**Hand-over after the visit: walking excavator for slopes and disaster sites**

The customer clears landslides, stream beds and collapsed buildings where tracked diggers tip or sink. They want a walking excavator: a diesel-hydraulic digger on four wheeled legs that step separately.

What it must do:
- 12 tonne class, at most 13 t ready to work; 110 kW, 24 V.
- Chassis clearance of at least 1.2 m.
- Stand level across a 30 % slope, and climb a 45 % slope on its own wheels.
- Drive at 9 km/h or more between sites.
- Fold to the 2.55 m road width for narrow tracks and the low-loader.
- Reach 7 m from the slewing axis at ground level, and dig 4 m below the wheels.
- Lift 1.5 t at 7 m and 5.6 t at 3 m.
- Not be dragged toward the hole when it digs in mud.
- Change buckets without the driver leaving the seat.
- Work with nobody aboard, by radio, with a stop that works from both places.
- Protect the driver in a roll-over, to ISO 12117-2.

It must take the wheels that the customer already stocks: tyre 600/50-22.5, 1,170 mm across and 600 wide, on the ISO 4107 flange with ten M22 studs on a 335 mm circle.

Expect mud, water, stones and rough handling. Repairs happen in the field, with hand tools and a grease gun.

We would build about 40 a year. It is a premium machine: buyers pay for where it can go, but 40 a year won't repay heavy tooling. The maker is a heavy-plate fabricator. Plate comes from stock in inch gauges up to 25.4 mm, and the shop's plastics former takes nothing longer than 1,500 mm.

# The design

**What the slope asks of the legs**

A 30 % slope is 16.7°. With 1.5 t at 7 m, load and arm hang about 180 kN m out from the slewing axis after the tail's share (an estimate). On a tilted chassis, slewing uphill would take 180 × sin 16.7° = 52 kN m. I would rather level the chassis than buy a bigger slew drive, so each leg gets its own swing, lift and steering.

I place the swing pins 1,440 apart across the base and 1,320 along it. The lift pin lies 300 out from the swing pin, the kingpin 1,200 further, and the tyre's middle 710 from the kingpin. With the legs spread 29°, the track is 4.31 m. The lift joint turns 58°, which moves the tyre's tread through about 1.54 m. That levels a slope of 1.54 / 4.31 = 36 %.

While one leg steps, another may carry half the machine: 11.7 t × 9.81 / 2 = 57 kN, at 1.54 m from the lift pin, or 89 kN m. A 130 mm cylinder at 300 bar pushes 398 kN. Its lever is 247 mm there, giving 98 kN m. It gives 84 with the leg lowest, where the wheel has come in to 1.38 m and needs 79. Spread to 45°, a fully lowered leg would need 88, so there it has to carry less. The half is a guess and 84 barely passes, so each leg's load has to be worked out before release.

The wheel also stands 0.62 m to the side of the leg, which twists the lift joint by 57.4 × 0.62 = 36 kN m. A boss no longer than the beam's 210 width would put its bushes 140 apart, with 255 kN on each from the twist alone. I let the boss stand out of both sides, 290 long. The bushes lie 220 apart and the twist costs 162 kN each. The hinge block's cheeks fork round it on a 90 pin.

For steering, I take a braked tyre with a quarter of the machine on it, dragged round its kingpin: 28.7 kN × 0.6 × 0.71 m = 12.2 kN m. The 80/45 cylinder's weakest pull gives 103 kN × 0.145 m = 14.9. The legs swing when lifted. Even a quarter of the machine, at the wheel on a 45 % slope, would ask 28.7 × 1.95 × sin 24.2° = 23 kN m; a 100/55 cylinder gives 32 at its weakest.

**Driving through three joints**

A central gearbox would need shafts through swing, lift and steering in every leg. Hoses bend, so each wheel gets a bought hub drive: a two-speed motor of 41/15 cm³, a 50:1 planetary gearbox and a spring-applied brake. In the fast setting one turn of all four wheels takes 4 × 15 × 50 = 3.0 L. The 140 L/min travel pump turns them at 47 rpm, or 10.3 km/h. In the slow setting, 9 kN m at each wheel pushes 4 × 9 / 0.585 = 62 kN. A 45 % slope asks for 47 kN plus rolling resistance.

Tyres alone won't hold in mud, so each rear carrier also has a hinged claw, pressed down by a 90/55 cylinder. The paw rocks freely. Its heel lies further behind the pin than its teeth lie below it, so a pull no greater than the claw's press can't roll it over. Claws on all four legs would add mass at the front, where the wheels can stay down.

**Reaching far without a long stick**

A fixed stick of 2.55 m gives about 6.6 m at ground level, which is too short. One that is 1.4 m longer would cut the force at the teeth to 3.84 / 5.23 = 73 % in every close dig. I make the stick telescopic, with 1,400 stroke.

The inner tube, 210 × 290 with 12.7 sides, carries about 50 kN m at the outer tube's mouth with 1.5 t at 7 m: 50 / 0.83 × 10⁶ mm³ = 60 MPa in S355. Its pads are then 630 apart, so the rear one takes 79 kN on 21,300 mm², or 3.7 MPa. Digging at full length asks more: the stick cylinder's 209 kN m puts 40 kN on the teeth, which makes 160 MPa and 9.9 MPa. Weld fatigue and the nylon's creep must still be worked out. Each pad sits round a bolted key, on shims that take up weld error and wear. The telescope cylinder is held to 190 bar, or 149 kN. Its 80 rod, 3.24 m between pins when extended, would buckle near 397 kN.

The 150 mm boom cylinder pushes 530 kN:
- 1.5 t at 7 m, boom 30° up: 95 kN m of load and about 80 of arm, against 530 × 0.438 = 232.
- 5.6 t at 3 m, boom 60° up: 134 and about 35, against 530 × 0.351 = 186.

The stick cylinder holds these loads by pulling, with 247 kN. In the first case, with the stick 53° below the boom's line, it has 0.47 m of lever and gives 116 kN m, against about 95. In the second the load alone asks 59; the arm's part and the lever there aren't worked out yet. The boom cylinder's upper lugs stand on the boom's bottom plate, so that plate is 25.4 thick and hands the push to the side walls.

Two rockers and a link work the bucket from a 100/65 cylinder. Its torque is about 80 kN m at mid-travel, but only about 25 when fully curled. The hitch hooks the bucket's front pin, and a tongue closes under the rear one, right below the tongue's own pivot, so no load can open it.

**The upper**

The pinion gives 12.4 kN m, and 66 / 17 teeth make that 48 at the ring. The ring's seats are faced after welding. Its inner screws would be hidden under the deck, so one plugged 45 mm hole passes over each in turn as the upper slews, for a torque wrench.

The work pump at 190 L/min and 300 bar puts 95 kW into the oil. Losses, fan and travel pump can ask for more than the 15 left of the engine's 110, so the pumps still need a power limiter. The cab is two bent hoops of 60 × 60 × 4 tube with pillars and cross tubes. It tilts 20° on a cylinder once two M20 bolts are out, and a hinged prop then holds it.

**Forty a year**

Castings would need patterns for dozens of shapes. I cut nearly everything from stock plate, bend or roll some of it, and weld. Bosses are turned, and their seats finished in line after welding, as heat pulls the frames. Small jig holes hold the frames for that. Bucket skin and the paws' soles are 450 HB wear steel. Pins are 42CrMo4. At the main joints a bolted flag keeps the pin still, and greased bronze bushes turn on it, with a nipple at each end of the pin.

The hoods are formed from ASA with 4 mm walls and 4° of lean. The tail is 2,170 wide and the former takes 1,500, so it is two halves. Over the silencer a slotted steel cover replaces the plastic.

**Oil and signals across moving joints**

A seven-passage union with a slip ring feeds two valve banks in the base. Leg hoses run inside the beams where they can. Boom hoses are clamped on a bridge close behind the foot pin, so one free loop takes the boom's swing; another hangs under the stick for the telescope.

The stop button's loop passes a key switch, then either the seat's safety lever or the radio's stop contact. Breaking it drops two relays that are the only supply of the valve outputs. Brakes then apply, and holding valves keep the cylinders.

**Putting it together**

Frames are welded, machined and painted, then bushed. The base gets its valves, then legs, claws and wheels. The union, slewing ring and upper frame follow, then tanks, cooler, engine and pumps, cab, arm and hoods. The engine and right tail hoods open on gas springs for daily service.

**Check against the brief**

- Mass: met, 11.7 t. Power and voltage: met, 110 kW and 24 V.
- Clearance: met, 1.41 m with legs in and 1.56 m spread. The leg roots hang 195 mm lower.
- Level on 30 %: met, 36 %. Climbing 45 %: met on pull; grip is to be tested.
- Speed: 10.3 km/h against 9, before leakage, which is to be measured.
- Width: met, 2,493 at 1,170 clearance. The wheels then have only 2° of steering left one way, so the legs must swing out to turn. Narrow bends stay open: the steering cylinder needs more stroke and new pivot points, as its lever is already shortest at that end.
- Reach: met, 8.06 m. Depth: met, 4.5 m, and 4.1 m with the chassis highest.
- Lifts: 1.5 t met in the posture above; 5.6 t, hung from the eye on the bucket's link, awaits the stick cylinder's sum. Neither is met everywhere. With the boom at 80° its torque falls to 136 kN m, and with the stick fully open its cylinder's lever is only 243 mm. Each machine still needs a load chart, one copy in the cab and one with the radio, that gives the lift by posture and by the legs' spread.
- Holding in mud: to be tested.
- Bucket change from the seat: met, by the hitch's lock cylinder.
- Radio work: provided for; range and stop are to be tested.
- Roll-over protection: to be tested, and my largest open risk. Hoops and mounts must be calculated first.
- Stocked wheels: met, ten M22 studs on 335 mm.
- Mud and water: not shown; the pivots have no seals yet and need them.
- Field repairs: pins are bolted and greased; changing a pressed bush by hand is to be tried.
- Cost: not costed.

No joint has a position sensor, so the driver places legs and bucket by eye. I accept that for placing them, to keep such sensors out of the mud.

With 1.5 t at 7 m, machine and load balance 180 / (13.2 × 9.81) = 1.39 m from the slewing axis, but the folded wheels reach only 1.25 m to the side, so slewing the load across would tip the machine. A load chart alone won't prevent that. It takes an overload warning that allows for the legs' spread and reaches the driver, aboard or at the radio, in time to stop. That need is missed: the model has neither the warning nor its sensors. The legs' swing has to be sensed after all, and so have the slewing angle, the arm's reach and the boom cylinder's pressure. I still have to choose sensors that stand the mud, lead their cables across the moving joints, set the limit for each spread and try out how early the alarm must come. No machine is released before that.

design.py (build123d, millimetres) builds the pieces and their assembly, and ends with product, the parts list, where each made piece names the folder of its shop programs. Its other words: bodies: what moves as one, the first standing still; joins: how the copies of a body hold; joints: a tree, each at 0 in the pose drawn; stops: copies that meet at the end of a range; loops: pins that close a linkage; couples: gears, screws, belts and cables; rolls: how it runs on the floor; cables: drawn only; order: each copy with the way it comes from, and how far; show: about six seconds of the product at work; along: threaded on before the wire is fixed; digs: goes into the ground; yearly: how many are made in a year; spec: the ratings, loads, sizes and flows of such a product; drives: what moves each axis; tools: tool points with their payload. Part 1 of 6:

FILE: design.py
"""Walking mountain excavator, 12 tonne class: four wheeled legs, two ground claws, a slewing upper and a telescopic stick."""
import math
from collections import namedtuple
from contextlib import contextmanager

from build123d import *


# ================================================================ sizes
T3, T5, T6, T8, T10, T13, T16, T19, T25 = 3.04, 4.76, 6.35, 7.94, 9.53, 12.7, 15.88, 19.05, 25.4  # stock plate

SLEW, LEG_SWING, BOOM_ANGLE, STICK_ANGLE, HITCH_ANGLE, CLAW_ANGLE = 46, 29, 52.5, -47, 4, 19
SWING_RANGE, LIFT_RANGE, STEER_RANGE, CLAW_RANGE, PAW_RANGE = (-47.8, 16), (-14, 44), (-29, 50), (-69, 1), (-7.2, 194.4)
BOOM_RANGE, STICK_RANGE, TELESCOPE, BUCKET_RANGE = (-87.5, 27.5), (-42, 75), 1400, (-50, 120)  # the stick cylinder's stroke ends before the teeth reach boom cylinder or cab
LOCK_RANGE, TILT_RANGE, DOOR_RANGE = (-35, 0), (-20, 0), (0, 172)
PAW_HANG, PROP_RANGE, LATCH_TRAVEL, CAB_BOLT_TURNS = 12, (0, 100), 23, 11

# Pivots, by the size of their pin
PIN_PLAY, LUG_PLAY, WELD_GAP, END_PLAY, PRESS, LEAD_IN = 0.1, 0.2, 0.25, 0.5, 0.06, 1
BUSH_WALL, BUSH_FLANGE, BUSH_RIM, BOSS_WALL = 7.5, 20, 5, 5
BUSH_LONG, GROOVE_AT = {60: 50, 70: 50, 80: 50, 90: 80}, {60: 25, 70: 25, 80: 25, 90: 30}
SEAT_DEPTH = {pin: long - 2 for pin, long in BUSH_LONG.items()}
THRUST = BUSH_RIM + END_PLAY
JIG_HOLE, WELDED_PLAY = 8.5, 1.5
BOSS = {60: 120, 70: 140, 80: 150, 90: 160}
FLAG_REACH, FLAG_BOLT, PIN_END, PIN_EDGE, CAP_DEEP = {60: 75, 70: 80, 80: 85, 90: 90}, 12, 3, 0.5, 28
GREASEWAY, GREASE_DEEP, GREASE_CROSS, GREASE_GROOVE, NIPPLE_DEEP, CAP_HOLES = 7, 75, 6, (5, 1.5), 10, [(-20, 0), (20, 0)]
FORK = {25: 27.5, 40: 58, 60: 94}  # room for a cylinder's eye between its lugs
Head = namedtuple("Head", "d thick reach bolt long")
HEAD = {25: Head(60, 6, 22, 6, 16), 40: Head(85, 8, 32, 8, 20), 60: Head(110, 10, 44, 10, 20)}
CLEAR = {3: 3.4, 6: 6.6, 8: 9, 10: 11, 12: 13.5, 16: 17.5, 20: 22, 22: 24}
COARSE = {3: 0.5, 6: 1, 8: 1.25, 10: 1.5, 12: 1.75, 16: 2, 20: 2.5, 24: 3}

# Base: z from its underside.
CLEARANCE, BASE_HIGH, SWING_AT, BOSS_PROUD, SWING_BOSS_LONG = 1170, 330, (720, 660), 8, 70
BASE_NOSE, BASE_SIDE, TANK_OUT, TANK_HALF, PLATE_LIP = (320, 720), 740, 1144, 488, 8
WALL_HIGH, BELLY_HOLE, BELLY_BOLTS = BASE_HIGH - 2 * T19, 520, 580
STEP_TUBE, STEP_HALF, STEP_DROP, STEP_R, STEP_AT = 25, 160, 460, 60, TANK_OUT + 13
NECK, NECK_HIGH, FILLER_AT, FILLER_HIGH = 830, 110, (1080, 0), 158
SUPPORT_ARC, SUPPORT_AT, RIB_LONG, BASE_OUTLET = 38, 37, 470, 45
SWING_ANCHOR, ANCHOR_POST, GUARD_TOP, GUARD_BOLTS, GUARD_DEEP = (965, 55), 875, 490, 90, 27
POST_HIGH = GUARD_TOP - BASE_HIGH - T3
LEG_VALVE_AT, LEG_VALVE_HOLES, MODULE_AT, SELECTOR_AT = 480, [(-140, 0), (140, 0)], (480, 0), (-480, 0)
UNION_D, UNION_BOLTS, UNION_TOP, UNION_HOLES = 140, 190, 720, [(48, -30), (48, 30)]

# Slewing ring and drive
RING_OUT, RING_RACE, RING_INNER_BOLTS, RING_OUTER_BOLTS, RING_BOLTS, RING_INNER_HIGH, RING_OUTER_HIGH = 910, 800, 740, 860, 24, 90, 90
FLANGE_THICK, SEAT_THICK, SEAT_RIM = 23, 10, 60  # the ring's two seats, as faced after welding
INNER_SPIGOT, OUTER_SPIGOT, FLANGE_BORE, SEAT_BORE = RING_RACE - 0.6, RING_OUT + 0.4, RING_INNER_BOLTS - 70, RING_RACE - 10
MODULE, RING_TEETH, PINION_TEETH, PINION_WIDE, BACKLASH = 10, 66, 17, 92, 0.6
DRIVE_ANGLE, DRIVE_PILOT, DRIVE_BOLTS, DRIVE_BOLT_COUNT, PINION_TOP = 188, 196, 236, 12, -22
RING_SEAT, DECK_HEIGHT = BASE_HIGH + NECK_HIGH + FLANGE_THICK, 1750

# Hinge block: x along the leg from the swing pin, y outward, z as the base's.
EAR_LOW, EAR_HIGH, EAR_R = -BOSS_PROUD - THRUST, BASE_HIGH + BOSS_PROUD + THRUST, 105
WEB_AT, WEB_HALF, WEB_LOW, CLAW_WEB_HALF = 130, 190, -130, 140
LIFT_AT, LIFT_ANCHOR, SWING_LEVER = (300, -80), (290, 210), (110, 225)
LIFT_BOSS_LONG, LEVER_POST_LONG, LEVER_GUSSET = 290, 170, 50
LUG_Y, CHEEK_Y = (FORK[60] + T25) / 2, (LIFT_BOSS_LONG + T25) / 2 + THRUST

# Leg beam: x level from the lift pin, as it stands.
BEAM_WIDE, KING_AT, KING_LONG, ROOT_R = 210, 1200, 290, 115
BEAM_INSIDE, BEAM_Y = BEAM_WIDE - 2 * T16, (BEAM_WIDE - T16) / 2
TYRE_D, TYRE_WIDE, TYRE_LUGS, TYRE_OFFSET = 1170, 600, 18, 710
AXLE, KING_LOW = TYRE_D / 2 - CLEARANCE - LIFT_AT[1], 10
NOSE_LOW, NOSE_HIGH = AXLE + KING_LOW + BOSS_PROUD, AXLE + KING_LOW + KING_LONG - BOSS_PROUD
BEAM_TOP = [(200, 95), (880, -125), (1040, NOSE_HIGH), (KING_AT + BEAM_WIDE / 2, NOSE_HIGH)]
BEAM_BOTTOM = [(60, -150), (900, NOSE_LOW), (KING_AT + BEAM_WIDE / 2, NOSE_LOW)]
BEAM_DECK, LIFT_EYE, STEER_ANCHOR = [(170, -30), (905, -335)], (830, -190), (505, 173)
GUARD_FROM, GUARD_ANGLE, GUARD_LONG, GUARD_HOLES = (330, 240), -26.5, 620, [(330, 31), (660, -76)]

# Wheel carrier: origin on the kingpin at the axle's height, y along the axle.
CARRIER_LOW, CARRIER_HIGH = KING_LOW - THRUST, KING_LOW + KING_LONG + THRUST
BULKHEAD, DRUM_D, DRUM_LONG, STEER_LEVER = 250, 560, 138, (-75, 190)
GUSSET_AT, GUSSET_DEEP = 85, 220
STEER_HEIGHT, HUB_SEAT = CARRIER_HIGH + T25 + FORK[40] / 2, BULKHEAD + T25 + DRUM_LONG + T25
HUB_BODY, HUB_PILOT, HUB_BOLTS, HUB_BOLT_COUNT, HUB_FLANGE, WHEEL_SEAT = 120, 300, 450, 8, 22, 195
STUDS, STUD_CIRCLE, WHEEL_PILOT, WHEEL_DISC, RIM_D, RIM_WIDE = 10, 335, 281, 12, 571.5, 508  # ISO 4107 wheel flange, rim 20 x 22.5

# Claw: x along the arm from its pivot.
CLAW_RAISE, CLAW_LONG, CLAW_TOP, CLAW_EYE = 20, 1100, 70, (760, 180)
CLAW_BOTTOM, PAW_DROP, PAW_HEEL, PAW_TOE, PAW_WIDE, PAW_TOOTH, PAW_PLAY = [(150, -150), (1000, -72)], 150, 290, 210, 450, 70, 1

# Upper: x forward from the slewing axis, y to the left, z from the deck's underside.
UPPER_HALF, TAIL, TAIL_R, HOOD_SEAM, HOOD_NOSE, HOOD_INNER, DECK_FRONT = 1085, -1250, {1: 880, -1: 600}, -570, 590, -300, 735
SKIRT_HIGH, HOOD_TOP, HOOD_KNEE, HOOD_LIP, HOOD_R, HOOD_DRAFT, HOOD_WALL, HOOD_GAP = 270, 990, -40, 600, 170, 4, 4, 2
SKIRT_END, HOOD_SCREW, LAMP_UP = -300, 35, 70
BAND_TOP, BAND_STEP, NOSE_VENT, SKIRT_RAIL = 395, (5, 30), (160, -790), [(-450, 0), (-450, 85), (200, 85), (200, 0)]
HINGE_OFF, HINGE_LEAF, PAIR_HOLES, LATCH_PIVOT, LATCH_HEAD, LATCH_BOLTS = 10, 5, [(0, -20), (0, 20)], -75, (70, 24), -135
STAY_LONG, STAY_SHUT, STAY_EYE, STAY_DROP, STAY_FOOT, STAY_HOLES = 1040, 590, 12, 39, 55, [(0, -55), (0, -205)]
TAIL_TABS, TAIL_LAMP, TAB_WIDE = (110, 145, 180), 570, 36  # the tabs by the way they face
ARM_Y, TOWER_GAP, BOOM_FOOT, BOOM_ANCHOR, TOWER_WALL = -35, 280, (570, 510), (805, 130), 470
FIREWALL, FIREWALL_TOP, STACK_X = -545, 960, -665
EXHAUST, EXHAUST_Y, EXHAUST_R, EXHAUST_D, EXHAUST_WALL = [(STACK_X, 920), (STACK_X, 1230), (-800, 1345)], -200, 180, 88.9, 3.2
SILENCER_Z, SILENCER_D, SILENCER_ENDS, ELBOW, TURBO = 850, 200, (-300, 100), (100, 76, 110), (-150, 225, 290)  # the elbow's jacket, bore and bend
HEAT_COVER, COVER_GAP, HEAT_COVER_HOLES, SHIELD_HOLES = (-805, -315, 135), 15, [(-220, 935), (60, 935)], [(-130, 104), (-20, 104)]  # its back and its ends
BRIDGE_AT, BRIDGE_CLAMP, RING_ACCESS, ACCESS_D = 255, (92, 660), 218, 45
ENGINE_AT, ENGINE_FEET, MOUNT_HIGH, PUMP_HOLES = (-290, -700, 330), [(x, y) for x in (-250, 250) for y in (-200, 200)], 45, [(0, -90.5), (0, 90.5)]  # SAE C pad
COOLER_AT, COOLER_HOLES = (-870, -670), [(x, y) for x in (-75, 75) for y in (-250, 250)]
COOLER_FACE, FAN_AT, FAN_RING, FAN_RING_LONG = COOLER_AT[0] + 55, (ENGINE_AT[1] + 30, ENGINE_AT[2] + 60), 536, 70
SHROUD_Y, SHROUD_END, SHROUD_TOP, SHROUD_HOLES = -352, -585, 975, [(COOLER_AT[1] + y, z) for y in (-275, 275) for z in (200, 580)]
COOLER_PORTS = {"coolant in": (-860, 675), "coolant out": (-900, 95), "oil": (-430, 675)}
AIR_OUTLETS = [[(-985, -370), (-1200, -370), (-1200, -600), (-1110, -800), (-985, -910)], [(-740, 275), (-1190, 275), (-1190, 155), (-740, 155)],
               [(-480, 730), (-480, 1000), (-620, 1000), (-850, 870), (-950, 730)]]
ARCH_AT, ARCH_R, ARCH_LEG, ARCH_HOLE, ARCH_PITCH = (-190, 200), (120, 330), 130, 22, 28  # the engine hood's perforated air inlet
SWITCH_AT, DECK_RIB = (-800, 150), (640, 70)
OIL_TANK, OIL_TANK_AT, FUEL_TANK, FUEL_TANK_AT, TANK_FOOT = (470, 460, 660), (-925, -100), (340, 400, 660), (-860, 500), 25
PORT_D, PORT_IN, PORT_UP, FILTER_D, FILTER_AT, TRANSFER_AT = 40, 170, 70, 110, (20, -110), (80, -100)
SUCTION_D, SUCTION_BORE, SUCTION_Z, SUCTION_R, LEAK_AT, LEAK_Z = 75, 63, 120, 225, 90, 420
OIL_NECK, FUEL_NECK, NECK_D, NECK_LONG, NECK_THREAD, NECK_HOLE = (0, 160), (20, 90), 42, 328, 20, 50
BATTERY, BATTERY_AT, STRAP_HOLES, STRAP_REACH, TRAY_HIGH = (260, 174, 205), [(350, -475), (290, -955)], [(-162, 0), (162, 0)], 179, 30  # DIN L3 case
VALVE_AT, VALVE_HOLES, SILENCER_HOLES, TORQUE_HOLES = (-40, 640), [(x, y) for x in (-130, 130) for y in (-90, 90)], [(-100, 860), (100, 860)], [(170, -70), (170, 10)]

# Cab: as the upper, y from the cab's middle.
CAB_Y, CAB_WIDE, CAB_TUBE, TUBE_WALL, CAB_R, FLOOR, PILLAR = 625, 910, 60, 4, 200, 112, -90
CAB_SKIN = [(800, FLOOR), (800, 800), (625, 1760), (-470, 1760), (-550, 900), (-270, 330), (-270, FLOOR)]
GLASS, GLASS_LAP, WINDOW_R, SILL = 5, 15, 45, 35
WINDSCREEN, FOOT_WINDOW, REAR_WINDOW = (690, 650, 390), (470, 620, 510), (480, 680, 290)  # high, wide, middle
DOORWAY = [(-55, 175), (480, 175), (725, 700), (725, 800), (575, 1620), (500, 1690), (-55, 1690)]
DOOR_WINDOWS = [[(15, 1140), (605, 1140), (520, 1630), (15, 1630)], [(15, 830), (470, 470), (655, 780), (615, 1065), (15, 1065)]]
QUARTER_WINDOW = [(-470, 970), (-150, 970), (-150, 1640), (-410, 1640)]
RIGHT_WINDOWS = [[(-30, 900), (330, 900), (680, 560), (705, 850), (555, 1650), (-30, 1650)], QUARTER_WINDOW]
DOOR_GAP, DOOR_LAP, DOOR_HINGE, HINGE_HEIGHTS, HINGE_HOLES, LOCK_AT, BUFFER_AT = 8, 18, (-95, 18), (480, 1400), [(55, 22), (82, 22)], (470, 380), (-330, 640)
CAB_HINGE, RUNNER_Y, CAB_MOUNT, TILT_ANCHOR, TILT_EYE, TILT_Y = (690, 62), 330, (-165, 392), (-640, 62), (-540, 725), 215
CAB_MOUNT_HIGH, PROP_AT, PROP_Y, PROP_LONG = FLOOR - T6 - 2 * T19, (-40, CAB_HINGE[1]), 860, 265
LATCH_ANGLE, STRIKER, CATCH_AT, CATCH_OFF, KEEPER_AT = -25, (96.5, 150, 100), (-260, 680), 20, 24
ROOF_RAIL, ROOF_RAIL_Y, ROOF_RAIL_R = [(-150, 0), (-150, 85), (320, 85), (320, 0)], 425, 50
GRILLE, GRILLE_TUBE, GRILLE_R, GRILLE_MIDDLE, GRILLE_OFF, GRILLE_BAR = (820, 840), 25, 80, 390, 50, 12
GRILLE_BOLTS = [(x, y * GRILLE[1] / 2) for x in (-290, 290) for y in (-1, 1)]
LAMP_Y, LAMP_X, BLINKER_AT, MIRROR_AT, WIPER_AT = 350, (400, -230), (720, 366), (640, 368), (190, 230)
SCREEN_WIPER, DOOR_RIBS, DOOR_RIB, GRAB_RAIL = (80, -372), [(70, 1102, 0), (0, 795, -38), (0, 260, 0)], (25, 2, 480), 330  # the ribs by their start and direction
HEATER, HEATER_X, HEATER_HOLES, HOSES_AT, DEMISTER_AT, DEMISTER_HOLES, HAMMER_AT = (340, 125, 260), 230, [(-120, 0), (120, 0)], (500, -392), (320, 366), [(-150, 0), (150, 0)], (60, 790)
HEATER_AT = (HEATER_X, (HEATER[1] - CAB_WIDE) / 2)
SEAT_BOX, SEAT_BOX_HOLES, SEAT_HOLES = (-215, 250, 300, 440), [(x, y) for x in (-245, 280) for y in (-170, 170)], [(x, y) for x in (-120, 160) for y in (-150, 150)]
STICK_AT, STOP_AT, MODE_AT = (330, 300, 300), (190, -300, 300), (110, -300, 300)
BOARD, BOARD_AT, BOARD_HOLES, SPACER = (130, 100, 1.6, 3), (125, 135), [(x, y) for x in (-60, 60) for y in (-45, 45)], 12
BOARD_PEGS = [(-60.2, 8), (-44.1, 8), (43.8, 6), (56.2, 6)]  # for the pegs of the Molex Mega-Fit sockets
PLUGS, COVER_HOLES, COVER_HIGH = {"J1": (-52, 11), "J2": (50, -22), "J3": (-52, -35), "J4": (-13, -41), "J5": (50, 9)}, [(0, -79), (0, 79)], 55
FLOOR_UNITS = {"Controller": (-70, -70), "Radio receiver": (130, -110), "Tilt sensor": (-80, 140), "Pedals": (600, 60), "Display": (660, -250)}
UNIT_HOLES, HARNESS_AT, LEAD_HOLE, LEAD_OFF = [(0, -35), (0, 35)], (400, -200), 8, 24
ROOF_LEADS = [(x + math.copysign(LEAD_OFF, x), y) for x in LAMP_X for y in (-LAMP_Y, LAMP_Y)] + [(LAMP_X[1] - LEAD_OFF, 0)]
FRONT_LEADS = [(BLINKER_AT[0] - LEAD_OFF, side * BLINKER_AT[1]) for side in (-1, 1)] + [(WIPER_AT[0] - LEAD_OFF, WIPER_AT[1])]
SCREEN_LEAD = (SCREEN_WIPER[0] - LEAD_OFF, SCREEN_WIPER[1])

# Boom: x from the foot pin to the stick pin.
BOOM_LONG, BOOM_WIDE, KNEE_R = 2700, 260, (400, 500)
BOOM_TOP, BOOM_BOTTOM = [(-55, 107), (985, 680), (BOOM_LONG + 30, 106)], [(45, -112), (1060, 310), (BOOM_LONG - 28, -107)]
BOOM_EYE, STICK_ANCHOR, COVER_AT, COVER_SIZE, COVER_ANGLE = (1775, -45), (1100, 780), (1650, 312), (1150, 210), -16.5
LUG_FOOT = (1330, 2130)
RAIL_CLAMPS, RAIL_HOLES, CLAMP_LONG, CLAMP_HIGH = (40 - COVER_SIZE[0] / 2, COVER_SIZE[0] / 2 - 40), [(0, -82), (0, 82)], 180, 44
BOOM_HOSES = [(26, 61), (20, 36), (26, 11), (26, -17), (26, -45), (14, -67)]  # each one's diameter, and its place in the clamp
COVER_BOLTS, TIE_AT = [(x, y) for x in RAIL_CLAMPS for _, y in RAIL_HOLES], (600, 250)

# Stick: x along the tubes from the stick pin.
OUTER_WIDE, OUTER_LOW, OUTER_HIGH, OUTER_TAIL, OUTER_MOUTH = TOWER_GAP, 167, 533, -470, 1900
TAIL_SLOPE = [(OUTER_TAIL, OUTER_HIGH), (-690, 370)]
INNER_WIDE, INNER_LOW, INNER_HIGH, INNER_TAIL, SADDLE_LOW = BEAM_WIDE, 205, 495, -300, 552
OUTER_INSIDE, COLLAR_LONG = OUTER_WIDE - 2 * T13, 220
STICK_EYE, TELESCOPE_ANCHOR, TELESCOPE_EYE = (-490, 190), (-580, 335), (1260, 335)
BUCKET_PIVOT, ROCKER_PIVOT, BUCKET_ANCHOR, NOSE_R = (2535, 285), (2190, 345), (560, 800), 80
PAD, PAD_KEY, PAD_HOLES, KEY_PLAY = (150, 206, 15.6), (80, 120, 12), [(-22, 0), (22, 0)], 0.4
SHIMS = {"Pad shim": T3, "Medium shim": 1.52, "Thin shim": 0.91, "Fine shim": 0.46}
SIDE_SHIMS, FLANGE_SHIMS = list(SHIMS), list(SHIMS)[1:]
FRONT_PAD, REAR_PAD, SADDLE_PAD = OUTER_MOUTH - 85, INNER_TAIL + 85, 190
SADDLE_NOSE, SADDLE_DIP, SADDLE_KNEE = (1990, 650, 60), (1815, 1091, -400), (1500, 715)
COUPLER_AT, COUPLER_HOLES, COUPLER_APART, CLAMP_AT = (1500, 640), [(-40, 0), (40, 0)], 54, (900, 640)
ROCKER_LONG, LINK_LONG, CRANK, LINKAGE_GAP, LINK_Y = 560, 540, 370, 240, 74

# Hitch and bucket: x from the bucket pin to the link's pin.
HOOK_AT, SEAT_AT, TONGUE_PIVOT, LOCK_ANCHOR, LOCK_EYE, HITCH_FLOOR = (40, -200), (480, -200), (480, -95), (130, -120), (400, -205), -226
BUCKET_WIDE, BUCKET_R, TEETH, EDGE_WIDE = 650, (110, 260, 330), 4, 170
BUCKET_SHELL = [(10, -290), (560, -290), (650, -720), (400, -950), (-200, -1090)]
EAR_Y = LINKAGE_GAP / 2 + T25 + 1 + T25 / 2

UP, DOWN, FORE, AFT, LEFT, RIGHT = (0, 0, 1), (0, 0, -1), (1, 0, 0), (-1, 0, 0), (0, 1, 0), (0, -1, 0)


# ================================================================ plane geometry
def polar(radius, angle, about=(0, 0)):
    return about[0] + radius * math.cos(math.radians(angle)), about[1] + radius * math.sin(math.radians(angle))


def heading(a, b):
    return math.degrees(math.atan2(b[1] - a[1], b[0] - a[0]))


def turned(point, angle, about=(0, 0)):
    return polar(math.dist(point, about), heading(about, point) + angle, about)


def shifted(point, by):
    return point[0] + by[0], point[1] + by[1]


def between(a, b, x=None, y=None):
    """The point of the line through a and b that has this x or this y."""
    share = (x - a[0]) / (b[0] - a[0]) if y is None else (y - a[1]) / (b[1] - a[1])
    return a[0] + share * (b[0] - a[0]), a[1] + share * (b[1] - a[1])


def circle(diameter, count, start=0):
    return [polar(diameter / 2, start + 360 * k / count) for k in range(count)]


def inset(path, by):
    """The path moved to its left."""
    ways = [heading(a, b) for a, b in zip(path, path[1:])]
    turns = [(q - p + 180) % 360 - 180 for p, q in zip([ways[0], *ways], [*ways, ways[-1]])]
    return [polar(by / math.cos(math.radians(turn / 2)), way + turn / 2 + 90, point) for point, way, turn in zip(path, [ways[0], *ways], turns)]


def bends(path, radius):
    """The path with each corner as its arc's centre and radius, negative where it turns right."""
    radii = radius if isinstance(radius, (tuple, list)) else [radius] * len(path)
    arcs = []
    for a, b, c, r in zip(path, path[1:], path[2:], radii):
        r = math.copysign(r, (heading(b, c) - heading(a, b) + 180) % 360 - 180)
        arcs.append((*inset([a, b, c], r)[1], r))
    return [path[0], *arcs, path[-1]]


def backwards(arcs):
    return [(*a[:2], -a[2]) if len(a) > 2 else a for a in arcs[::-1]]


def belt(*wheels):
    """An outline laid anticlockwise round points (x, y) and circles (x, y, r); r is negative in a hollow."""
    wheels = [(*w, 0)[:3] for w in wheels]
    runs = []
    for a, b in zip(wheels, wheels[1:] + wheels[:1]):
        way = heading(a, b) - math.degrees(math.asin((b[2] - a[2]) / math.dist(a[:2], b[:2])))
        runs.append((polar(a[2], way - 90, a), polar(b[2], way - 90, b), way))
    with BuildSketch() as sketch:
        with BuildLine():
            for wheel, (_, arrive, way), (leave, end, _) in zip(wheels, runs[-1:] + runs, runs):
                if wheel[2]:
                    TangentArc(arrive, leave, tangent=polar(1, way))
                Line(leave, end)
        make_face()
    return Sketch([f if f.normal_at().Z > 0 else -f for f in sketch.faces()])


def rounded(points, radius):
    return belt(*bends([points[-1], *points, points[0]], radius)[1:-1]) if radius else belt(*points)


def grown(points, by):
    """An anticlockwise polygon, larger all round."""
    return inset([points[-1], *points, points[0]], -by)[1:-1]


def box(wide, high, radius=0, at=(0, 0)):
    return rounded([shifted(at, (x * wide / 2, y * high / 2)) for x, y in ((-1, -1), (1, -1), (1, 1), (-1, 1))], radius)


def disc(diameter, at=(0, 0)):
    return Sketch([Pos(*at) * Face(Wire.make_circle(diameter / 2))])


def strip(path, thick, radius=0):
    """The section of a bent plate: one face on the path with these radii, the metal to its left (thick < 0: to its right)."""
    arcs, far = bends(path, radius), inset(path, thick)
    return belt(*arcs, *backwards([far[0], *((x, y, r - thick) for x, y, r in arcs[1:-1]), far[-1]]))


def gear(teeth, tip, root, thinner):
    """Involute teeth of 20 degrees, the first on the x axis."""
    pitch, pressure = MODULE * teeth / 2, math.radians(20)
    base = pitch * math.cos(pressure)
    half = lambda r: math.degrees((math.pi * MODULE / 2 - thinner) / (2 * pitch) + math.tan(pressure) - pressure - math.tan(a := math.acos(base / max(r, base))) + a)
    start = max(root, base)
    radii = [start + (tip - start) * share for share in (0, 0.08, 0.25, 0.5, 0.75, 1)]
    with BuildSketch() as sketch:
        with BuildLine():
            for angle in (360 * k / teeth for k in range(teeth)):
                for side in (-1, 1):
                    flank = [polar(r, angle + side * half(r)) for r in radii]
                    ThreePointArc(flank[0], flank[3], flank[-1]) if root > base else Spline(*flank)
                    if root < base:
                        Line(polar(root, angle + side * half(root)), flank[0])
                RadiusArc(polar(tip, angle - half(tip)), polar(tip, angle + half(tip)), -tip)
                RadiusArc(polar(root, angle + half(root)), polar(root, angle + 360 / teeth - half(root)), -root)
        make_face()
    return sketch.sketch


# ================================================================ features, for use inside BuildPart
def plate(sketch, thick, y=0, mode=Mode.ADD):
    """The sketch stood up in the XZ plane, this thick about y."""
    extrude(Plane.XZ.offset(-y) * sketch, thick / 2, both=True, mode=mode)


def window(sketch, plane=Plane.XZ, depth=500):
    extrude(plane * sketch, depth, both=True, mode=Mode.SUBTRACT)


def pierce(diameter, *points, plane=Plane.XZ, depth=500):
    window(Sketch([disc(diameter, point).face() for point in points]), plane, depth)


def block(sketch, low, high, plane=Plane.XY, mode=Mode.ADD):
    extrude(plane.offset(low) * sketch, high - low, dir=plane.z_dir, mode=mode)


def spun(*profile, axis=Axis.Z, mode=Mode.ADD):
    """A profile in the XZ plane, revolved."""
    revolve(Plane.XZ * belt(*profile), axis, mode=mode)


def eye_hole(pin, at, toward):
    """The hole for a headed pin, and the tapped one for its bolt."""
    pierce(pin + LUG_PLAY, at)
    pierce(HEAD[pin].bolt, polar(HEAD[pin].reach, toward, at))


def pin_hole(pin, at, toward):
    """The hole for a main pin, and the tapped one for its flag."""
    pierce(pin + LUG_PLAY, at)
    pierce(FLAG_BOLT, polar(FLAG_REACH[pin], toward, at))


def boss_hole(pin, *points, plane=Plane.XZ):
    pierce(BOSS[pin] + WELD_GAP, *points, plane=plane)


def jig_holes(*points):
    # They hold a welded frame while its pivots are bored and its seats faced
    pierce(JIG_HOLE, *points)


def sockets(d, points, depth, z=0):
    """Tapped holes that run up from z, for a unit that is bolted from below."""
    block(Sketch([disc(d, point).face() for point in points]), z, z + depth, mode=Mode.SUBTRACT)


def threads(d, points, start, end, male=False, pitch=None):
    return [{"male": male, "d": d, "pitch": pitch or COARSE[d], "from": [*point, start], "to": [*point, end]} for point in points]


def pitch(angle, at=(0, 0), y=0):
    """A place in the XZ plane, its x axis raised by the angle."""
    return Pos(at[0], y, at[1]) * Rot(0, -angle, 0)


def level(z):
    """Lays a plate flat: its sketch's axes become x and y."""
    return Pos(0, 0, z) * Rot(-90, 0, 0)


def across(x):
    """Stands a plate across: its sketch's axes become y and z."""
    return Pos(x, 0, 0) * Rot(0, 0, 90)


def aim(at, way, x=None):
    """A place whose z axis points this way."""
    return Plane(at, x or (LEFT if abs(Vector(way).X) > 0.9 else FORE if abs(Vector(way).X) < 1e-6 else LEFT), way).location


def xz(point, y=0):
    return point[0], y, point[1]


def on_slope(a, b, along=0):
    """A frame on the cab's skin between two of its corners: x from a toward b, z outward."""
    return pitch(heading(a, b), polar(along, heading(a, b), a)) * Rot(180, 0, 0)


def on_rim(x, y, facing, up, lean=HOOD_DRAFT):
    """A frame on the hood's leaning side, above a point of its rim: z outward, x up the side."""
    return Pos(x, y, SKIRT_HIGH) * Rot(0, 0, facing) * pitch(90 + lean) * Rot(180, 0, 0) * Pos(up, 0, 0)


def round_tail(hand, facing):
    """The point of the tail's rim that faces this way, on the left or the right."""
    x, y = polar(TAIL_R[hand], facing, (TAIL + TAIL_R[hand], UPPER_HALF - TAIL_R[hand]))
    return x, hand * y, hand * facing


def tail_lamp(hand):
    return on_rim(*round_tail(hand, 180 - math.degrees(math.asin(1 - (UPPER_HALF - TAIL_LAMP) / TAIL_R[hand]))), LAMP_UP)


LEFT_TABS = [on_rim(*round_tail(1, facing), HOOD_SCREW) for facing in TAIL_TABS]
HOOD_SLOPE = [(HOOD_NOSE - math.tan(math.radians(HOOD_DRAFT)) * (HOOD_LIP - SKIRT_HIGH), HOOD_LIP), (HOOD_KNEE, HOOD_TOP)]

# The hoods that open: the hinges' places on the rim, the x of the latch and of the pads, and the gas spring's foot and its bracket's frame
Hood = namedtuple("Hood", "hinges latch pads foot bracket")
HOODS = {"Engine hood": Hood([(HOOD_NOSE, y, 0) for y in (-855, -530)], -540, (-480, 250), 135, Pos(0, -830, 0) * on_slope(*HOOD_SLOPE, 380)),
         "Right tail hood": Hood([(TAIL, y, 180) for y in (-390, -110)], -610, (-610,), -1020, Pos(-970, -365, HOOD_TOP))}


def pairs_of(hood, on_skirt=False):
    """A frame for each pair of bolts of the hinges and the latch: those in the hood, or those in the skirt."""
    lean, hinge_at, latch_at = (0, -HOOD_SCREW, LATCH_BOLTS) if on_skirt else (HOOD_DRAFT, HOOD_SCREW, HOOD_SCREW + PAIR_HOLES[1][1])
    return [*(on_rim(*at, hinge_at, lean) for at in hood.hinges), on_rim(hood.latch, -UPPER_HALF, -90, latch_at, lean) * Rot(0, 0, 90)]


def hood_holes(hood):
    return [frame * Pos(*p) for frame in pairs_of(hood) for p in PAIR_HOLES] + [hood.bracket * Pos(*p) for p in STAY_HOLES]


# ================================================================ cylinders: closed length and stroke follow from each joint's range
Ram = namedtuple("Ram", "bore rod pin foot neck nose closed stroke tip", defaults=[None])  # neck, nose: from each pin to the barrel, when closed; tip: a rod eye's own pin and width


def ram(bore, rod, pin, neck, nose, lengths, foot=None, tip=None):
    closed = math.floor(min(lengths) - 0.05)
    return Ram(bore, rod, pin, (foot or FORK[pin]) - 2 * END_PLAY, neck, nose, closed, math.ceil(max(lengths) + 0.05) - closed, tip)


def spans(anchor, eye, pivot, travel, now=0):
    return [math.dist(anchor, turned(eye, now + angle, pivot)) for angle in travel]


def knuckle(crank):
    """Where rockers, link and bucket cylinder meet, at this angle of the hitch."""
    pin = polar(CRANK, crank, BUCKET_PIVOT)
    apart = math.dist(ROCKER_PIVOT, pin)
    return polar(ROCKER_LONG, heading(ROCKER_PIVOT, pin) + math.degrees(math.acos((ROCKER_LONG**2 + apart**2 - LINK_LONG**2) / (2 * ROCKER_LONG * apart))), ROCKER_PIVOT)


SWING_FOOT = turned((SWING_ANCHOR[1] - SWING_AT[1], SWING_ANCHOR[0] - SWING_AT[0]), -LEG_SWING)  # in the hinge block's frame
LIFT_FOOT = (LIFT_ANCHOR[0] - LIFT_AT[0], LIFT_ANCHOR[1] - LIFT_AT[1])  # in the beam's frame
RAMS = {  # bores and rods
    "Swing": ram(100, 55, 40, 80, 90, spans(SWING_FOOT, SWING_LEVER, (0, 0), SWING_RANGE)),
    "Lift": ram(130, 80, 60, 70, 190, spans(LIFT_FOOT, LIFT_EYE, (0, 0), LIFT_RANGE), BEAM_INSIDE),
    "Steering": ram(80, 45, 40, 90, 105, spans(shifted(STEER_ANCHOR, (-KING_AT, 0)), STEER_LEVER, (0, 0), STEER_RANGE, -LEG_SWING)),
    "Claw": ram(90, 55, 60, 180, 95, spans(LIFT_FOOT, CLAW_EYE, (0, 0), CLAW_RANGE, CLAW_ANGLE)),
    "Boom": ram(150, 90, 60, 120, 200, spans(BOOM_ANCHOR, shifted(BOOM_FOOT, BOOM_EYE), BOOM_FOOT, BOOM_RANGE, BOOM_ANGLE)),
    "Stick": ram(130, 80, 60, 70, 130, spans(shifted(STICK_ANCHOR, (-BOOM_LONG, 0)), STICK_EYE, (0, 0), STICK_RANGE, STICK_ANGLE - BOOM_ANGLE), BEAM_INSIDE - WELDED_PLAY, (80, OUTER_INSIDE)),
    "Telescope": Ram(100, 80, 60, OUTER_INSIDE - 2 * END_PLAY, 70, 130, TELESCOPE_EYE[0] - TELESCOPE_ANCHOR[0], TELESCOPE),
    "Bucket": ram(100, 65, 60, 70, 110, [math.dist(BUCKET_ANCHOR, knuckle(HITCH_ANGLE + angle)) for angle in BUCKET_RANGE], INNER_WIDE - 2 * T13),
    "Lock": ram(50, 25, 25, 50, 55, spans(LOCK_ANCHOR, LOCK_EYE, TONGUE_PIVOT, LOCK_RANGE)),
    "Tilt": ram(50, 25, 25, 60, 90, spans(TILT_ANCHOR, TILT_EYE, CAB_HINGE, TILT_RANGE)),
}
# Each pin's size, the width that it spans, and the thickness of its fork's plates.
MAIN_PINS = {"Swing pin": (80, EAR_HIGH - EAR_LOW + 2 * T25, T25), "Lift pin": (90, 2 * CHEEK_Y + T25, T25), "Kingpin": (70, CARRIER_HIGH - CARRIER_LOW + 2 * T25, T25),
             "Boom pin": (80, TOWER_GAP + 2 * T19, T19), "Tail pin": (60, TOWER_GAP + 2 * T19, T19 + T13), "Linkage pin": (60, LINKAGE_GAP + 2 * T25, T25), "Claw pin": (70, BEAM_WIDE, T16)}
HEADED_PINS = {"Eye pin 25": (25, FORK[25] + 2 * T19), "Eye pin 40": (40, FORK[40] + 2 * T25), "Eye pin 60": (60, FORK[60] + 2 * T25), "Cross pin": (60, BEAM_WIDE)}
BOSSES = {"Swing boss": (80, SWING_BOSS_LONG), "Lift boss": (90, LIFT_BOSS_LONG), "Kingpin boss": (70, KING_LONG), "Boom boss": (80, TOWER_GAP - 2 * THRUST),
          "Linkage boss": (60, LINKAGE_GAP - 2 * THRUST), "Link boss": (60, (LINKAGE_GAP - FORK[60]) / 2 - THRUST), "Claw boss": (70, BEAM_INSIDE - 2 * THRUST)}


# ================================================================ pins, bushes and bosses
def sleeve(outer, bore, length):
    with BuildPart() as part:
        block(disc(outer), 0, length)
        block(disc(bore), 0, length, mode=Mode.SUBTRACT)
        chamfer(part.edges().filter_by(GeomType.CIRCLE), LEAD_IN)
    return part.part


def boss(name):
    """A seat for a bush at each end, finished in line after welding."""
    pin, length = BOSSES[name]
    seat, depth = pin + 2 * BUSH_WALL, SEAT_DEPTH[pin]
    with BuildPart() as part:
        add(sleeve(BOSS[pin], seat, length))
        if length > 2 * depth:
            block(disc(seat), depth, length - depth)
            block(disc(seat - BOSS_WALL), depth, length - depth, mode=Mode.SUBTRACT)
    return part.part


def bush(pin):
    bore, seat, length = pin / 2, pin / 2 + BUSH_WALL + PRESS / 2, BUSH_LONG[pin]
    with BuildPart() as part:
        spun((bore, 0), (bore + BUSH_FLANGE, 0), (bore + BUSH_FLANGE, BUSH_RIM), (seat, BUSH_RIM), (seat, length), (bore, length))
        chamfer([e for e in part.edges().filter_by(GeomType.CIRCLE) if e.radius < bore + 1 or e.arc_center.Z > length - 1], LEAD_IN)
        block(disc(pin + 2 * GREASE_GROOVE[1]), GROOVE_AT[pin] - GREASE_GROOVE[0] / 2, GROOVE_AT[pin] + GREASE_GROOVE[0] / 2, mode=Mode.SUBTRACT)
    return part.part


def pin_long(name):
    return T13 + MAIN_PINS[name][1] + (PIN_END if name != "Linkage pin" else 0)


def grease_outlets(name):
    """Along a pin: the grooves of its two bushes."""
    pin, grip, fork = MAIN_PINS[name]
    inward = fork + END_PLAY + GROOVE_AT[pin]
    return T13 + inward, T13 + grip - inward


def main_pin(name):
    """Its flag is welded on at z = 0. Each end has a nipple that feeds the bush next to it; a linkage pin's far end is tapped for a cap."""
    length = pin_long(name)
    with BuildPart() as part:
        block(disc(MAIN_PINS[name][0] - PIN_PLAY), 0, length)
        chamfer(part.edges().sort_by(Axis.Z)[-1], PIN_EDGE)
        if name == "Linkage pin":
            sockets(8, CAP_HOLES, CAP_DEEP, length - CAP_DEEP)
        for d, depth in ((GREASEWAY, GREASE_DEEP), (8, NIPPLE_DEEP)):
            sockets(d, [(0, 0)], depth)
            sockets(d, [(0, 0)], depth, length - depth)
        pierce(GREASE_CROSS, *((0, z) for z in grease_outlets(name)))
    return part.part


def flag(pin):
    with BuildPart() as part:
        plate(belt((0, 0, pin / 2 + 16), (FLAG_REACH[pin], 0, 21)), T13)
        pierce(pin + LUG_PLAY, (0, 0))
        pierce(CLEAR[FLAG_BOLT], (FLAG_REACH[pin], 0))
    return part.part


def headed_pin(name):
    pin, grip = HEADED_PINS[name]
    head = HEAD[pin]
    with BuildPart() as part:
        block(disc(head.d), 0, head.thick)
        block(disc(pin - PIN_PLAY), head.thick, head.thick + grip + PIN_END)
        chamfer(part.edges().sort_by(Axis.Z)[-1], LEAD_IN)
        pierce(CLEAR[head.bolt], (head.reach, 0), plane=Plane.XY)
    return part.part


def make_swing_boss():
    return boss("Swing boss")


def make_lift_boss():
    return boss("Lift boss")


def make_kingpin_boss():
    return boss("Kingpin boss")


def make_boom_boss():
    return boss("Boom boss")


def make_linkage_boss():
    return boss("Linkage boss")


def make_link_boss():
    return boss("Link boss")


def make_claw_boss():
    return boss("Claw boss")


def make_swing_pin():
    return main_pin("Swing pin")


def make_lift_pin():
    return main_pin("Lift pin")


def make_kingpin():
    return main_pin("Kingpin")


def make_boom_pin():
    return main_pin("Boom pin")


def make_tail_pin():
    return main_pin("Tail pin")


def make_linkage_pin():
    return main_pin("Linkage pin")


def make_claw_pin():
    return main_pin("Claw pin")


def make_eye_pin_25():
    return headed_pin("Eye pin 25")


def make_eye_pin_40():
    return headed_pin("Eye pin 40")


def make_eye_pin_60():
    return headed_pin("Eye pin 60")


def make_cross_pin():
    return headed_pin("Cross pin")


def make_bush_60():
    return bush(60)


def make_bush_70():
    return bush(70)


def make_bush_80():
    return bush(80)


def make_bush_90():
    return bush(90)


def make_flag_60():
    return flag(60)


def make_flag_70():
    return flag(70)


def make_flag_80():
    return flag(80)


def make_flag_90():
    return flag(90)


def make_pin_cap():
    with BuildPart() as cap:
        plate(disc(96), T10)
        pierce(CLEAR[8], *CAP_HOLES)
        pierce(18, (0, 0))  # the grease nipple
    return cap.part


# ================================================================ base
CORNERS = [(1, -1), (1, 1), (-1, 1), (-1, -1)]


def base_outline():
    quarter = [(BASE_NOSE[0], -BASE_NOSE[1]), (430, -640), (SWING_AT[0], -SWING_AT[1], EAR_R), (800, -TANK_HALF - PLATE_LIP), (TANK_OUT - 20, 20 - TANK_HALF, 20 + PLATE_LIP)]
    half = quarter + [(p[0], -p[1], *p[2:]) for p in quarter[::-1]]
    notches = [disc(STEP_TUBE + WELD_GAP, (x * STEP_AT, y * STEP_HALF)) for x, y in CORNERS]
    return belt(*half, *((-p[0], -p[1], *p[2:]) for p in half)) - notches


def make_base_bottom():
    with BuildPart() as bottom:
        plate(base_outline(), T19)
        boss_hole(80, *((x * SWING_AT[0], y * SWING_AT[1]) for x, y in CORNERS))
        pierce(BELLY_HOLE, (0, 0))
        pierce(12, *circle(BELLY_BOLTS, 4, 0))
        pierce(CLEAR[12], *(shifted(p, (0, y * LEG_VALVE_AT)) for p in LEG_VALVE_HOLES for y in (-1, 1)))
        pierce(CLEAR[8], *(shifted(p, at) for p in UNIT_HOLES for at in (MODULE_AT, SELECTOR_AT)))
    return bottom.part


def make_base_top():
    with BuildPart() as top:
        plate(base_outline(), T19)
        boss_hole(80, *((x * SWING_AT[0], y * SWING_AT[1]) for x, y in CORNERS))
        pierce(UNION_D + 1, (0, 0))
        pierce(12, *circle(UNION_BOLTS, 4, 45))
        pierce(60.5, *((side * FILLER_AT[0], side * FILLER_AT[1]) for side in (-1, 1)))
        pierce(70, *((x * 640, y * 200) for x, y in CORNERS))  # the swing cylinders' hoses
    return top.part


def make_base_end_wall():
    x, y = BASE_NOSE[0] - 5, BASE_NOSE[1] - 12
    with BuildPart() as wall:
        block(strip([(-470, -575), (-x, -y), (x, -y), (470, -575)], T13, 40 + T13), 0, WALL_HIGH)
        window(box(120, 110, 12, (0, 90)), depth=800)  # towing pocket
    return wall.part


def make_base_side_wall():
    with BuildPart() as wall:
        plate(box(2 * SWING_AT[1] - 180, WALL_HIGH), T13)
        pierce(PORT_D + WELD_GAP, (0, BASE_OUTLET - WALL_HIGH / 2))  # fuel outlet
    return wall.part


def make_base_rib():
    with BuildPart() as rib:
        plate(box(RIB_LONG, WALL_HIGH), T16)
        window(box(160, 130, 60, (-55, 0)))
    return rib.part


def make_tank_wall():
    with BuildPart() as wall:
        block(strip([(BASE_SIDE, -TANK_HALF), (TANK_OUT, -TANK_HALF), (TANK_OUT, TANK_HALF), (BASE_SIDE, TANK_HALF)], T6, 20 + T6), 0, WALL_HIGH)
    return wall.part


def make_ring_neck():
    with BuildPart() as neck:
        block(disc(NECK), 0, NECK_HIGH)
        pierce(NECK - 2 * T19, (0, 0), plane=Plane.XY)
    return neck.part


def make_ring_support():
    """Four of these carry the ring's neck on down to the bottom plate; valve banks and hoses pass between them."""
    with BuildPart() as support:
        revolve(Rot(0, 0, -SUPPORT_ARC / 2) * (Plane.XZ * box(T19, WALL_HIGH, 0, (NECK / 2 - T19 / 2, WALL_HIGH / 2))), Axis.Z, SUPPORT_ARC)
    return support.part


def make_ring_flange():
    """The slewing ring's inner race is located in its faced recess."""
    with BuildPart() as flange:
        plate(disc(NECK + SEAT_RIM), T25)
        plate(disc(INNER_SPIGOT), T25, -FLANGE_THICK, Mode.SUBTRACT)
        pierce(FLANGE_BORE, (0, 0))
        pierce(20, *circle(RING_INNER_BOLTS, RING_BOLTS))
        jig_holes(*circle(NECK + SEAT_RIM / 2, 4))
    return flange.part


def make_anchor_post():
    with BuildPart() as post:
        plate(belt((-230, 0), (230, 0), (130, POST_HIGH), (-130, POST_HIGH)), T25)
        sockets(10, [(-GUARD_BOLTS, 0), (GUARD_BOLTS, 0)], GUARD_DEEP, POST_HIGH - GUARD_DEEP)
    return post.part


def make_anchor_lug():
    x, y = SWING_ANCHOR
    with BuildPart() as lug:
        plate(belt((ANCHOR_POST, -135), (x, -y, 52), (x, y, 52), (ANCHOR_POST, 135)), T25)
        for side in (-1, 1):
            eye_hole(40, (x, side * y), side * 90)
        jig_holes((ANCHOR_POST + 35, 0))
    return lug.part


def make_swing_guard():
    inner = ANCHOR_POST - 60
    with BuildPart() as guard:
        plate(strip([(TANK_OUT, BASE_HIGH), (TANK_OUT, GUARD_TOP), (inner, GUARD_TOP), (inner, BASE_HIGH)], T3, 8 + T3), 2 * TANK_HALF - 30)
        pierce(CLEAR[10], *((ANCHOR_POST - T25 / 2, side * GUARD_BOLTS) for side in (-1, 1)), plane=Plane.XY)
        window(box(100, 220, 25, shifted(FILLER_AT, (-8, 0))), Plane.XY)  # a hand's room round the fuel cap
        window(box(100, 84, 10, (-330, BASE_HIGH + 72)), Plane.YZ.offset(TANK_OUT), 10)  # to grease the swing cylinders
        window(box(560, 70, 20, (0, BASE_HIGH + 60)), Plane.YZ.offset(inner), 10)  # hoses
    return guard.part


def make_belly_plate():
    with BuildPart() as cover:
        plate(disc(BELLY_BOLTS + 50), T6)
        pierce(CLEAR[12], *circle(BELLY_BOLTS, 4, 0))
        pierce(20, (0, 0))  # drain
    return cover.part


STEP = [(-STEP_HALF, 0), (-STEP_HALF, -STEP_DROP), (STEP_HALF, -STEP_DROP), (STEP_HALF, 0)]


def bent_tube(path, radius, section, bore=None):
    """A tube along a path in the XZ plane."""
    with BuildPart() as tube:
        with BuildLine(Plane.XZ) as line:
            FilletPolyline(*path, radius=radius)
        start = Plane(xz(path[0]), LEFT, xz(polar(1, heading(*path[:2]))))
        sweep(start * (section - bore if bore else section), line.line)
    return tube.part


def make_step():
    return bent_tube(STEP, STEP_R, disc(STEP_TUBE))


# ================================================================ hinge block
def web_plate(half, corner):
    with BuildPart() as web:
        plate(belt((corner - half, WEB_LOW), (half - corner, WEB_LOW), (half, WEB_LOW + 1.2 * corner), (half, EAR_HIGH), (-half, EAR_HIGH), (-half, WEB_LOW + 1.2 * corner)), T25)
    return web.part


def make_block_web():
    return web_plate(WEB_HALF, 10)


def make_block_cheek():
    """Two of these fork round the beam's long boss, so that its bushes lie far apart against the wheel's offset."""
    back = WEB_AT + T25
    with BuildPart() as cheek:
        plate(belt((back, WEB_LOW), (*LIFT_AT, 100), (475, 255, -255), (back + 45, EAR_HIGH), (back, EAR_HIGH)), T25)
        pin_hole(90, LIFT_AT, 150)
        jig_holes((190, 100), (180, 280))
    return cheek.part


def make_block_lug():
    """Two of these hold the lift cylinder's eye, and run down behind the beam's boss as ribs."""
    back = WEB_AT + T25
    with BuildPart() as lug:
        plate(belt((back, WEB_LOW), (back + 35, WEB_LOW), (*LIFT_AT, -BOSS[90] / 2 - 15), (*LIFT_ANCHOR, 85), (350, EAR_HIGH), (back, EAR_HIGH)), T25)
        eye_hole(60, LIFT_ANCHOR, 180)
        jig_holes((200, 100), (200, 300))
    return lug.part


def make_block_top():
    with BuildPart() as top:
        plate(belt((0, 0, EAR_R + 5), (170, 40 - WEB_HALF, 40), (345, -55, 35), (345, 100, 35), (245, 200, 35), (*SWING_LEVER, 56)), T25)
        pin_hole(80, (0, 0), 200)
        eye_hole(40, SWING_LEVER, 0)
        jig_holes((60, 110))
    return top.part


def make_block_foot():
    with BuildPart() as foot:
        plate(belt((0, 0, EAR_R - 5), (WEB_AT, -WEB_HALF + 12), (WEB_AT, WEB_HALF - 12)), T25)
        pierce(80 + LUG_PLAY, (0, 0))
        jig_holes((85, -70), (85, 70))
    return foot.part


LEVER_POST = (200, 135, 55)  # its middle and direction on the block's top
LEVER_BOX = ((LEVER_POST_LONG - T25) / 2, LEVER_GUSSET + T25)  # to the middle of its side walls, and of its back wall


def behind_post(along, back):
    return shifted(turned((along, -back), LEVER_POST[2]), LEVER_POST)


def make_lever_post():
    with BuildPart() as post:
        plate(box(LEVER_POST_LONG, FORK[40]), T25)
    return post.part


def make_lever_gusset():
    """Two of these and the two posts close a box, against the swing cylinder's push and twist."""
    with BuildPart() as gusset:
        plate(box(LEVER_GUSSET, FORK[40]), T25)
    return gusset.part


def make_lever_cap():
    with BuildPart() as cap:
        plate(belt(*((*behind_post(side * LEVER_BOX[0], back), 24) for side, back in ((-1, 0), (-1, LEVER_BOX[1]), (1, LEVER_BOX[1]), (1, 0))), (*SWING_LEVER, 52)), T25)
        eye_hole(40, SWING_LEVER, 0)
        jig_holes(behind_post(0, LEVER_BOX[1] / 2))
    return cap.part


def make_lashing_eye():
    with BuildPart() as eye:
        plate(belt((-85, 0), (85, 0), (0, 55, 50)), T25)
        pierce(46, (0, 55))
    return eye.part


# ================================================================ leg beam
BEAM_BEND, NOSE_END = 130, KING_AT - 35


def make_beam_side():
    with BuildPart() as side:
        plate(belt((0, 0, ROOT_R), *bends([*BEAM_BOTTOM[:2], (NOSE_END, NOSE_LOW)], BEAM_BEND), *bends([(NOSE_END, NOSE_HIGH), *BEAM_TOP[2::-1]], (BEAM_BEND, 40))), T16)
        boss_hole(90, (0, 0))
        eye_hole(60, LIFT_EYE, 180)
        pierce(10, *GUARD_HOLES)
    return side.part


def round_nose():
    """Rounds a flange plate's end about the kingpin, and cuts the hole for its boss."""
    window(box(300, 400, 0, (KING_AT + 150, 0)) - disc(BEAM_INSIDE + 20, (KING_AT, 0)), Plane.XY)
    boss_hole(70, (KING_AT, 0), plane=Plane.XY)


def make_beam_bottom():
    with BuildPart() as bottom:
        plate(strip(BEAM_BOTTOM, T13, BEAM_BEND), BEAM_INSIDE)
        round_nose()
        window(box(100, 120, 30, (KING_AT - 170, 0)), Plane.XY)  # the wheel motor's hoses
    return bottom.part

def make_beam_top():
    with BuildPart() as top:
        plate(strip([between(*BEAM_TOP[1:3], x=925), *BEAM_TOP[2:]], -T13, BEAM_BEND), BEAM_INSIDE)
        round_nose()
    return top.part


def make_beam_deck():
    with BuildPart() as deck:
        plate(strip(BEAM_DECK, -T10), BEAM_INSIDE)
    return deck.part


def make_steering_lug():
    with BuildPart() as lug:
        plate(belt((STEER_ANCHOR[0] - 150, BEAM_WIDE / 2), (STEER_ANCHOR[0] + 70, BEAM_WIDE / 2), (*STEER_ANCHOR, 50)), T25)
        eye_hole(40, STEER_ANCHOR, 180)
        jig_holes((STEER_ANCHOR[0] - 80, BEAM_WIDE / 2 + 28))
    return lug.part


def make_leg_guard():
    """A ridged cover over the lift cylinder, built along its own ridge."""
    local = lambda p: turned(shifted(p, (-GUARD_FROM[0], -GUARD_FROM[1])), -GUARD_ANGLE)
    half, edge = BEAM_WIDE / 2, lambda x, drop: local(shifted(between(*BEAM_TOP[:2], x=x), (0, -drop)))
    with BuildPart() as guard:
        block(strip([(half, -260), (half, -45), (half - 45, 0), (45 - half, 0), (-half, -45), (-half, -260)], -T3, 8), 0, GUARD_LONG, Plane.YZ)
        window(belt(edge(150, 45), (-60, -300), (GUARD_LONG + 60, -300), edge(920, -2), edge(745, -2), edge(700, 45)))
        pierce(CLEAR[10], *map(local, GUARD_HOLES))
        for y in (-24, 24):
            window(box(GUARD_LONG - 200, 20, 9, (GUARD_LONG / 2, y)), Plane.XY, 10)  # slots
    return guard.part


# ================================================================ wheel carrier
def make_carrier_top():
    with BuildPart() as top:
        plate(belt((0, 0, 100), (WEB_AT, -80), (WEB_AT, BULKHEAD), (-WEB_AT, BULKHEAD), (-WEB_AT, STEER_LEVER[1] - 30)), T25)
        pin_hole(70, (0, 0), 20)
        pierce(40 + LUG_PLAY, STEER_LEVER)
        jig_holes((0, 130), (60, 150))
    return top.part


def make_carrier_bottom():
    """It spreads across the whole bulkhead, and so hands its pull to the drum's wall."""
    reach = DRUM_D / 2 - T8 - 2
    with BuildPart() as bottom:
        plate(belt((0, 0, 100), (WEB_AT, -80), (WEB_AT, CLAW_WEB_HALF), (reach, BULKHEAD - 30), (reach, BULKHEAD), (-reach, BULKHEAD), (-reach, BULKHEAD - 30)), T25)
        pierce(70 + LUG_PLAY, (0, 0))
        jig_holes((0, 110), (0, 190))
    return bottom.part


def make_carrier_gusset():
    """Two stand under the lower ear, which bears the leg."""
    with BuildPart() as gusset:
        plate(belt((-30, 0), (-30, -25), (BULKHEAD - 35, -GUSSET_DEEP), (BULKHEAD, -GUSSET_DEEP), (BULKHEAD, 0)), T16)
    return gusset.part


def make_carrier_lug():
    with BuildPart() as lug:
        plate(belt((*STEER_LEVER, 50), (WEB_AT - 20, BULKHEAD - 20), (WEB_AT - 20, BULKHEAD), (-WEB_AT + 5, BULKHEAD)), T25)
        eye_hole(40, STEER_LEVER, 0)
        jig_holes((10, BULKHEAD - 30))
    return lug.part


def make_carrier_bulkhead():
    top = STEER_HEIGHT + FORK[40] / 2 + T25 + 12
    with BuildPart() as bulkhead:
        plate(belt((0, 0, DRUM_D / 2 + 10), (WEB_AT + 10, 290), (WEB_AT + 10, top), (-WEB_AT - 10, top), (-WEB_AT - 10, 290)), T25)
        window(box(130, 80, 30, (0, -150)))  # hoses
    return bulkhead.part


def make_carrier_drum():
    with BuildPart() as drum:
        block(disc(DRUM_D), 0, DRUM_LONG)
        pierce(DRUM_D - 2 * T13, (0, 0), plane=Plane.XY)
    return drum.part


def make_carrier_rib():
    """On the drum, it backs the bulkhead where the upper ear pushes."""
    with BuildPart() as rib:
        plate(belt((0, 0), (DRUM_LONG - 15, 0), (DRUM_LONG - 15, 10), (10, 90), (0, 90)), T19)
    return rib.part


def make_carrier_flange():
    with BuildPart() as flange:
        plate(disc(DRUM_D + 16), T25)
        pierce(HUB_PILOT + 0.3, (0, 0))
        pierce(20, *circle(HUB_BOLTS, HUB_BOLT_COUNT))
    return flange.part


SHIELD_WIDE, SHIELD_ARC, SHIELD_MIDDLE = 230, 160, -20


def make_carrier_shield():
    with BuildPart() as shield:
        revolve(Rot(0, 0, -SHIELD_ARC / 2) * (Plane.XZ * box(T8, SHIELD_WIDE, 0, (DRUM_D / 2 - T8 / 2, SHIELD_WIDE / 2))), Axis.Z, SHIELD_ARC)
    return shield.part


# ================================================================ claw
def make_claw_web():
    return web_plate(CLAW_WEB_HALF, 50)


def make_claw_cheek():
    back = WEB_AT + T25
    with BuildPart() as cheek:
        plate(belt((back, WEB_LOW), (*LIFT_AT, 100), (*LIFT_ANCHOR, 85), (350, EAR_HIGH), (back, EAR_HIGH)), T25)
        boss_hole(70, LIFT_AT)
        eye_hole(60, LIFT_ANCHOR, 180)
        jig_holes((220, 80), (200, 300))
    return cheek.part


def make_claw_side():
    with BuildPart() as side:
        plate(belt((0, 0, ROOT_R), *CLAW_BOTTOM, (CLAW_LONG, 0, CLAW_TOP), (260, CLAW_TOP)), T16)
        pin_hole(70, (0, 0), 0)
        eye_hole(60, (CLAW_LONG, 0), 180)
        jig_holes((180, -20))
    return side.part


def make_claw_top():
    with BuildPart() as top:
        plate(strip([(260, CLAW_TOP), (CLAW_LONG - 130, CLAW_TOP)], -T13), BEAM_INSIDE)
    return top.part


def make_claw_bottom():
    with BuildPart() as bottom:
        plate(strip([between(*CLAW_BOTTOM, x=230), between(*CLAW_BOTTOM, x=CLAW_LONG - 220)], T13), BEAM_INSIDE)
    return bottom.part


def make_claw_lug():
    with BuildPart() as lug:
        plate(belt((CLAW_EYE[0] - 110, CLAW_TOP), (CLAW_EYE[0] + 190, CLAW_TOP), (*CLAW_EYE, 72)), T25)
        eye_hole(60, CLAW_EYE, 0)
        jig_holes((CLAW_EYE[0] - 60, CLAW_TOP + 30), (CLAW_EYE[0] + 110, CLAW_TOP + 30))
    return lug.part


def make_paw_ear():
    with BuildPart() as ear:
        plate(belt((-130, -PAW_DROP), (130, -PAW_DROP), (0, 0, 62)), T25)
        pierce(60 + PAW_PLAY, (0, 0))
    return ear.part


def make_paw_plate():
    """Its heel lies further behind the pin than its teeth lie below it, so that the digging pull can't roll it over."""
    low = -PAW_DROP - T13 - PAW_TOOTH - 40
    with BuildPart() as paw:
        plate(strip([(PAW_TOE, low), (PAW_TOE, -PAW_DROP), (-PAW_HEEL, -PAW_DROP), (-PAW_HEEL, low)], T13, 52 + T13), PAW_WIDE)
        for y in (-PAW_WIDE / 3, 0, PAW_WIDE / 3):
            window(belt((y - 60, low - 1), (y + 60, low - 1), (y, low + 20, 12)), Plane.YZ)
    return paw.part
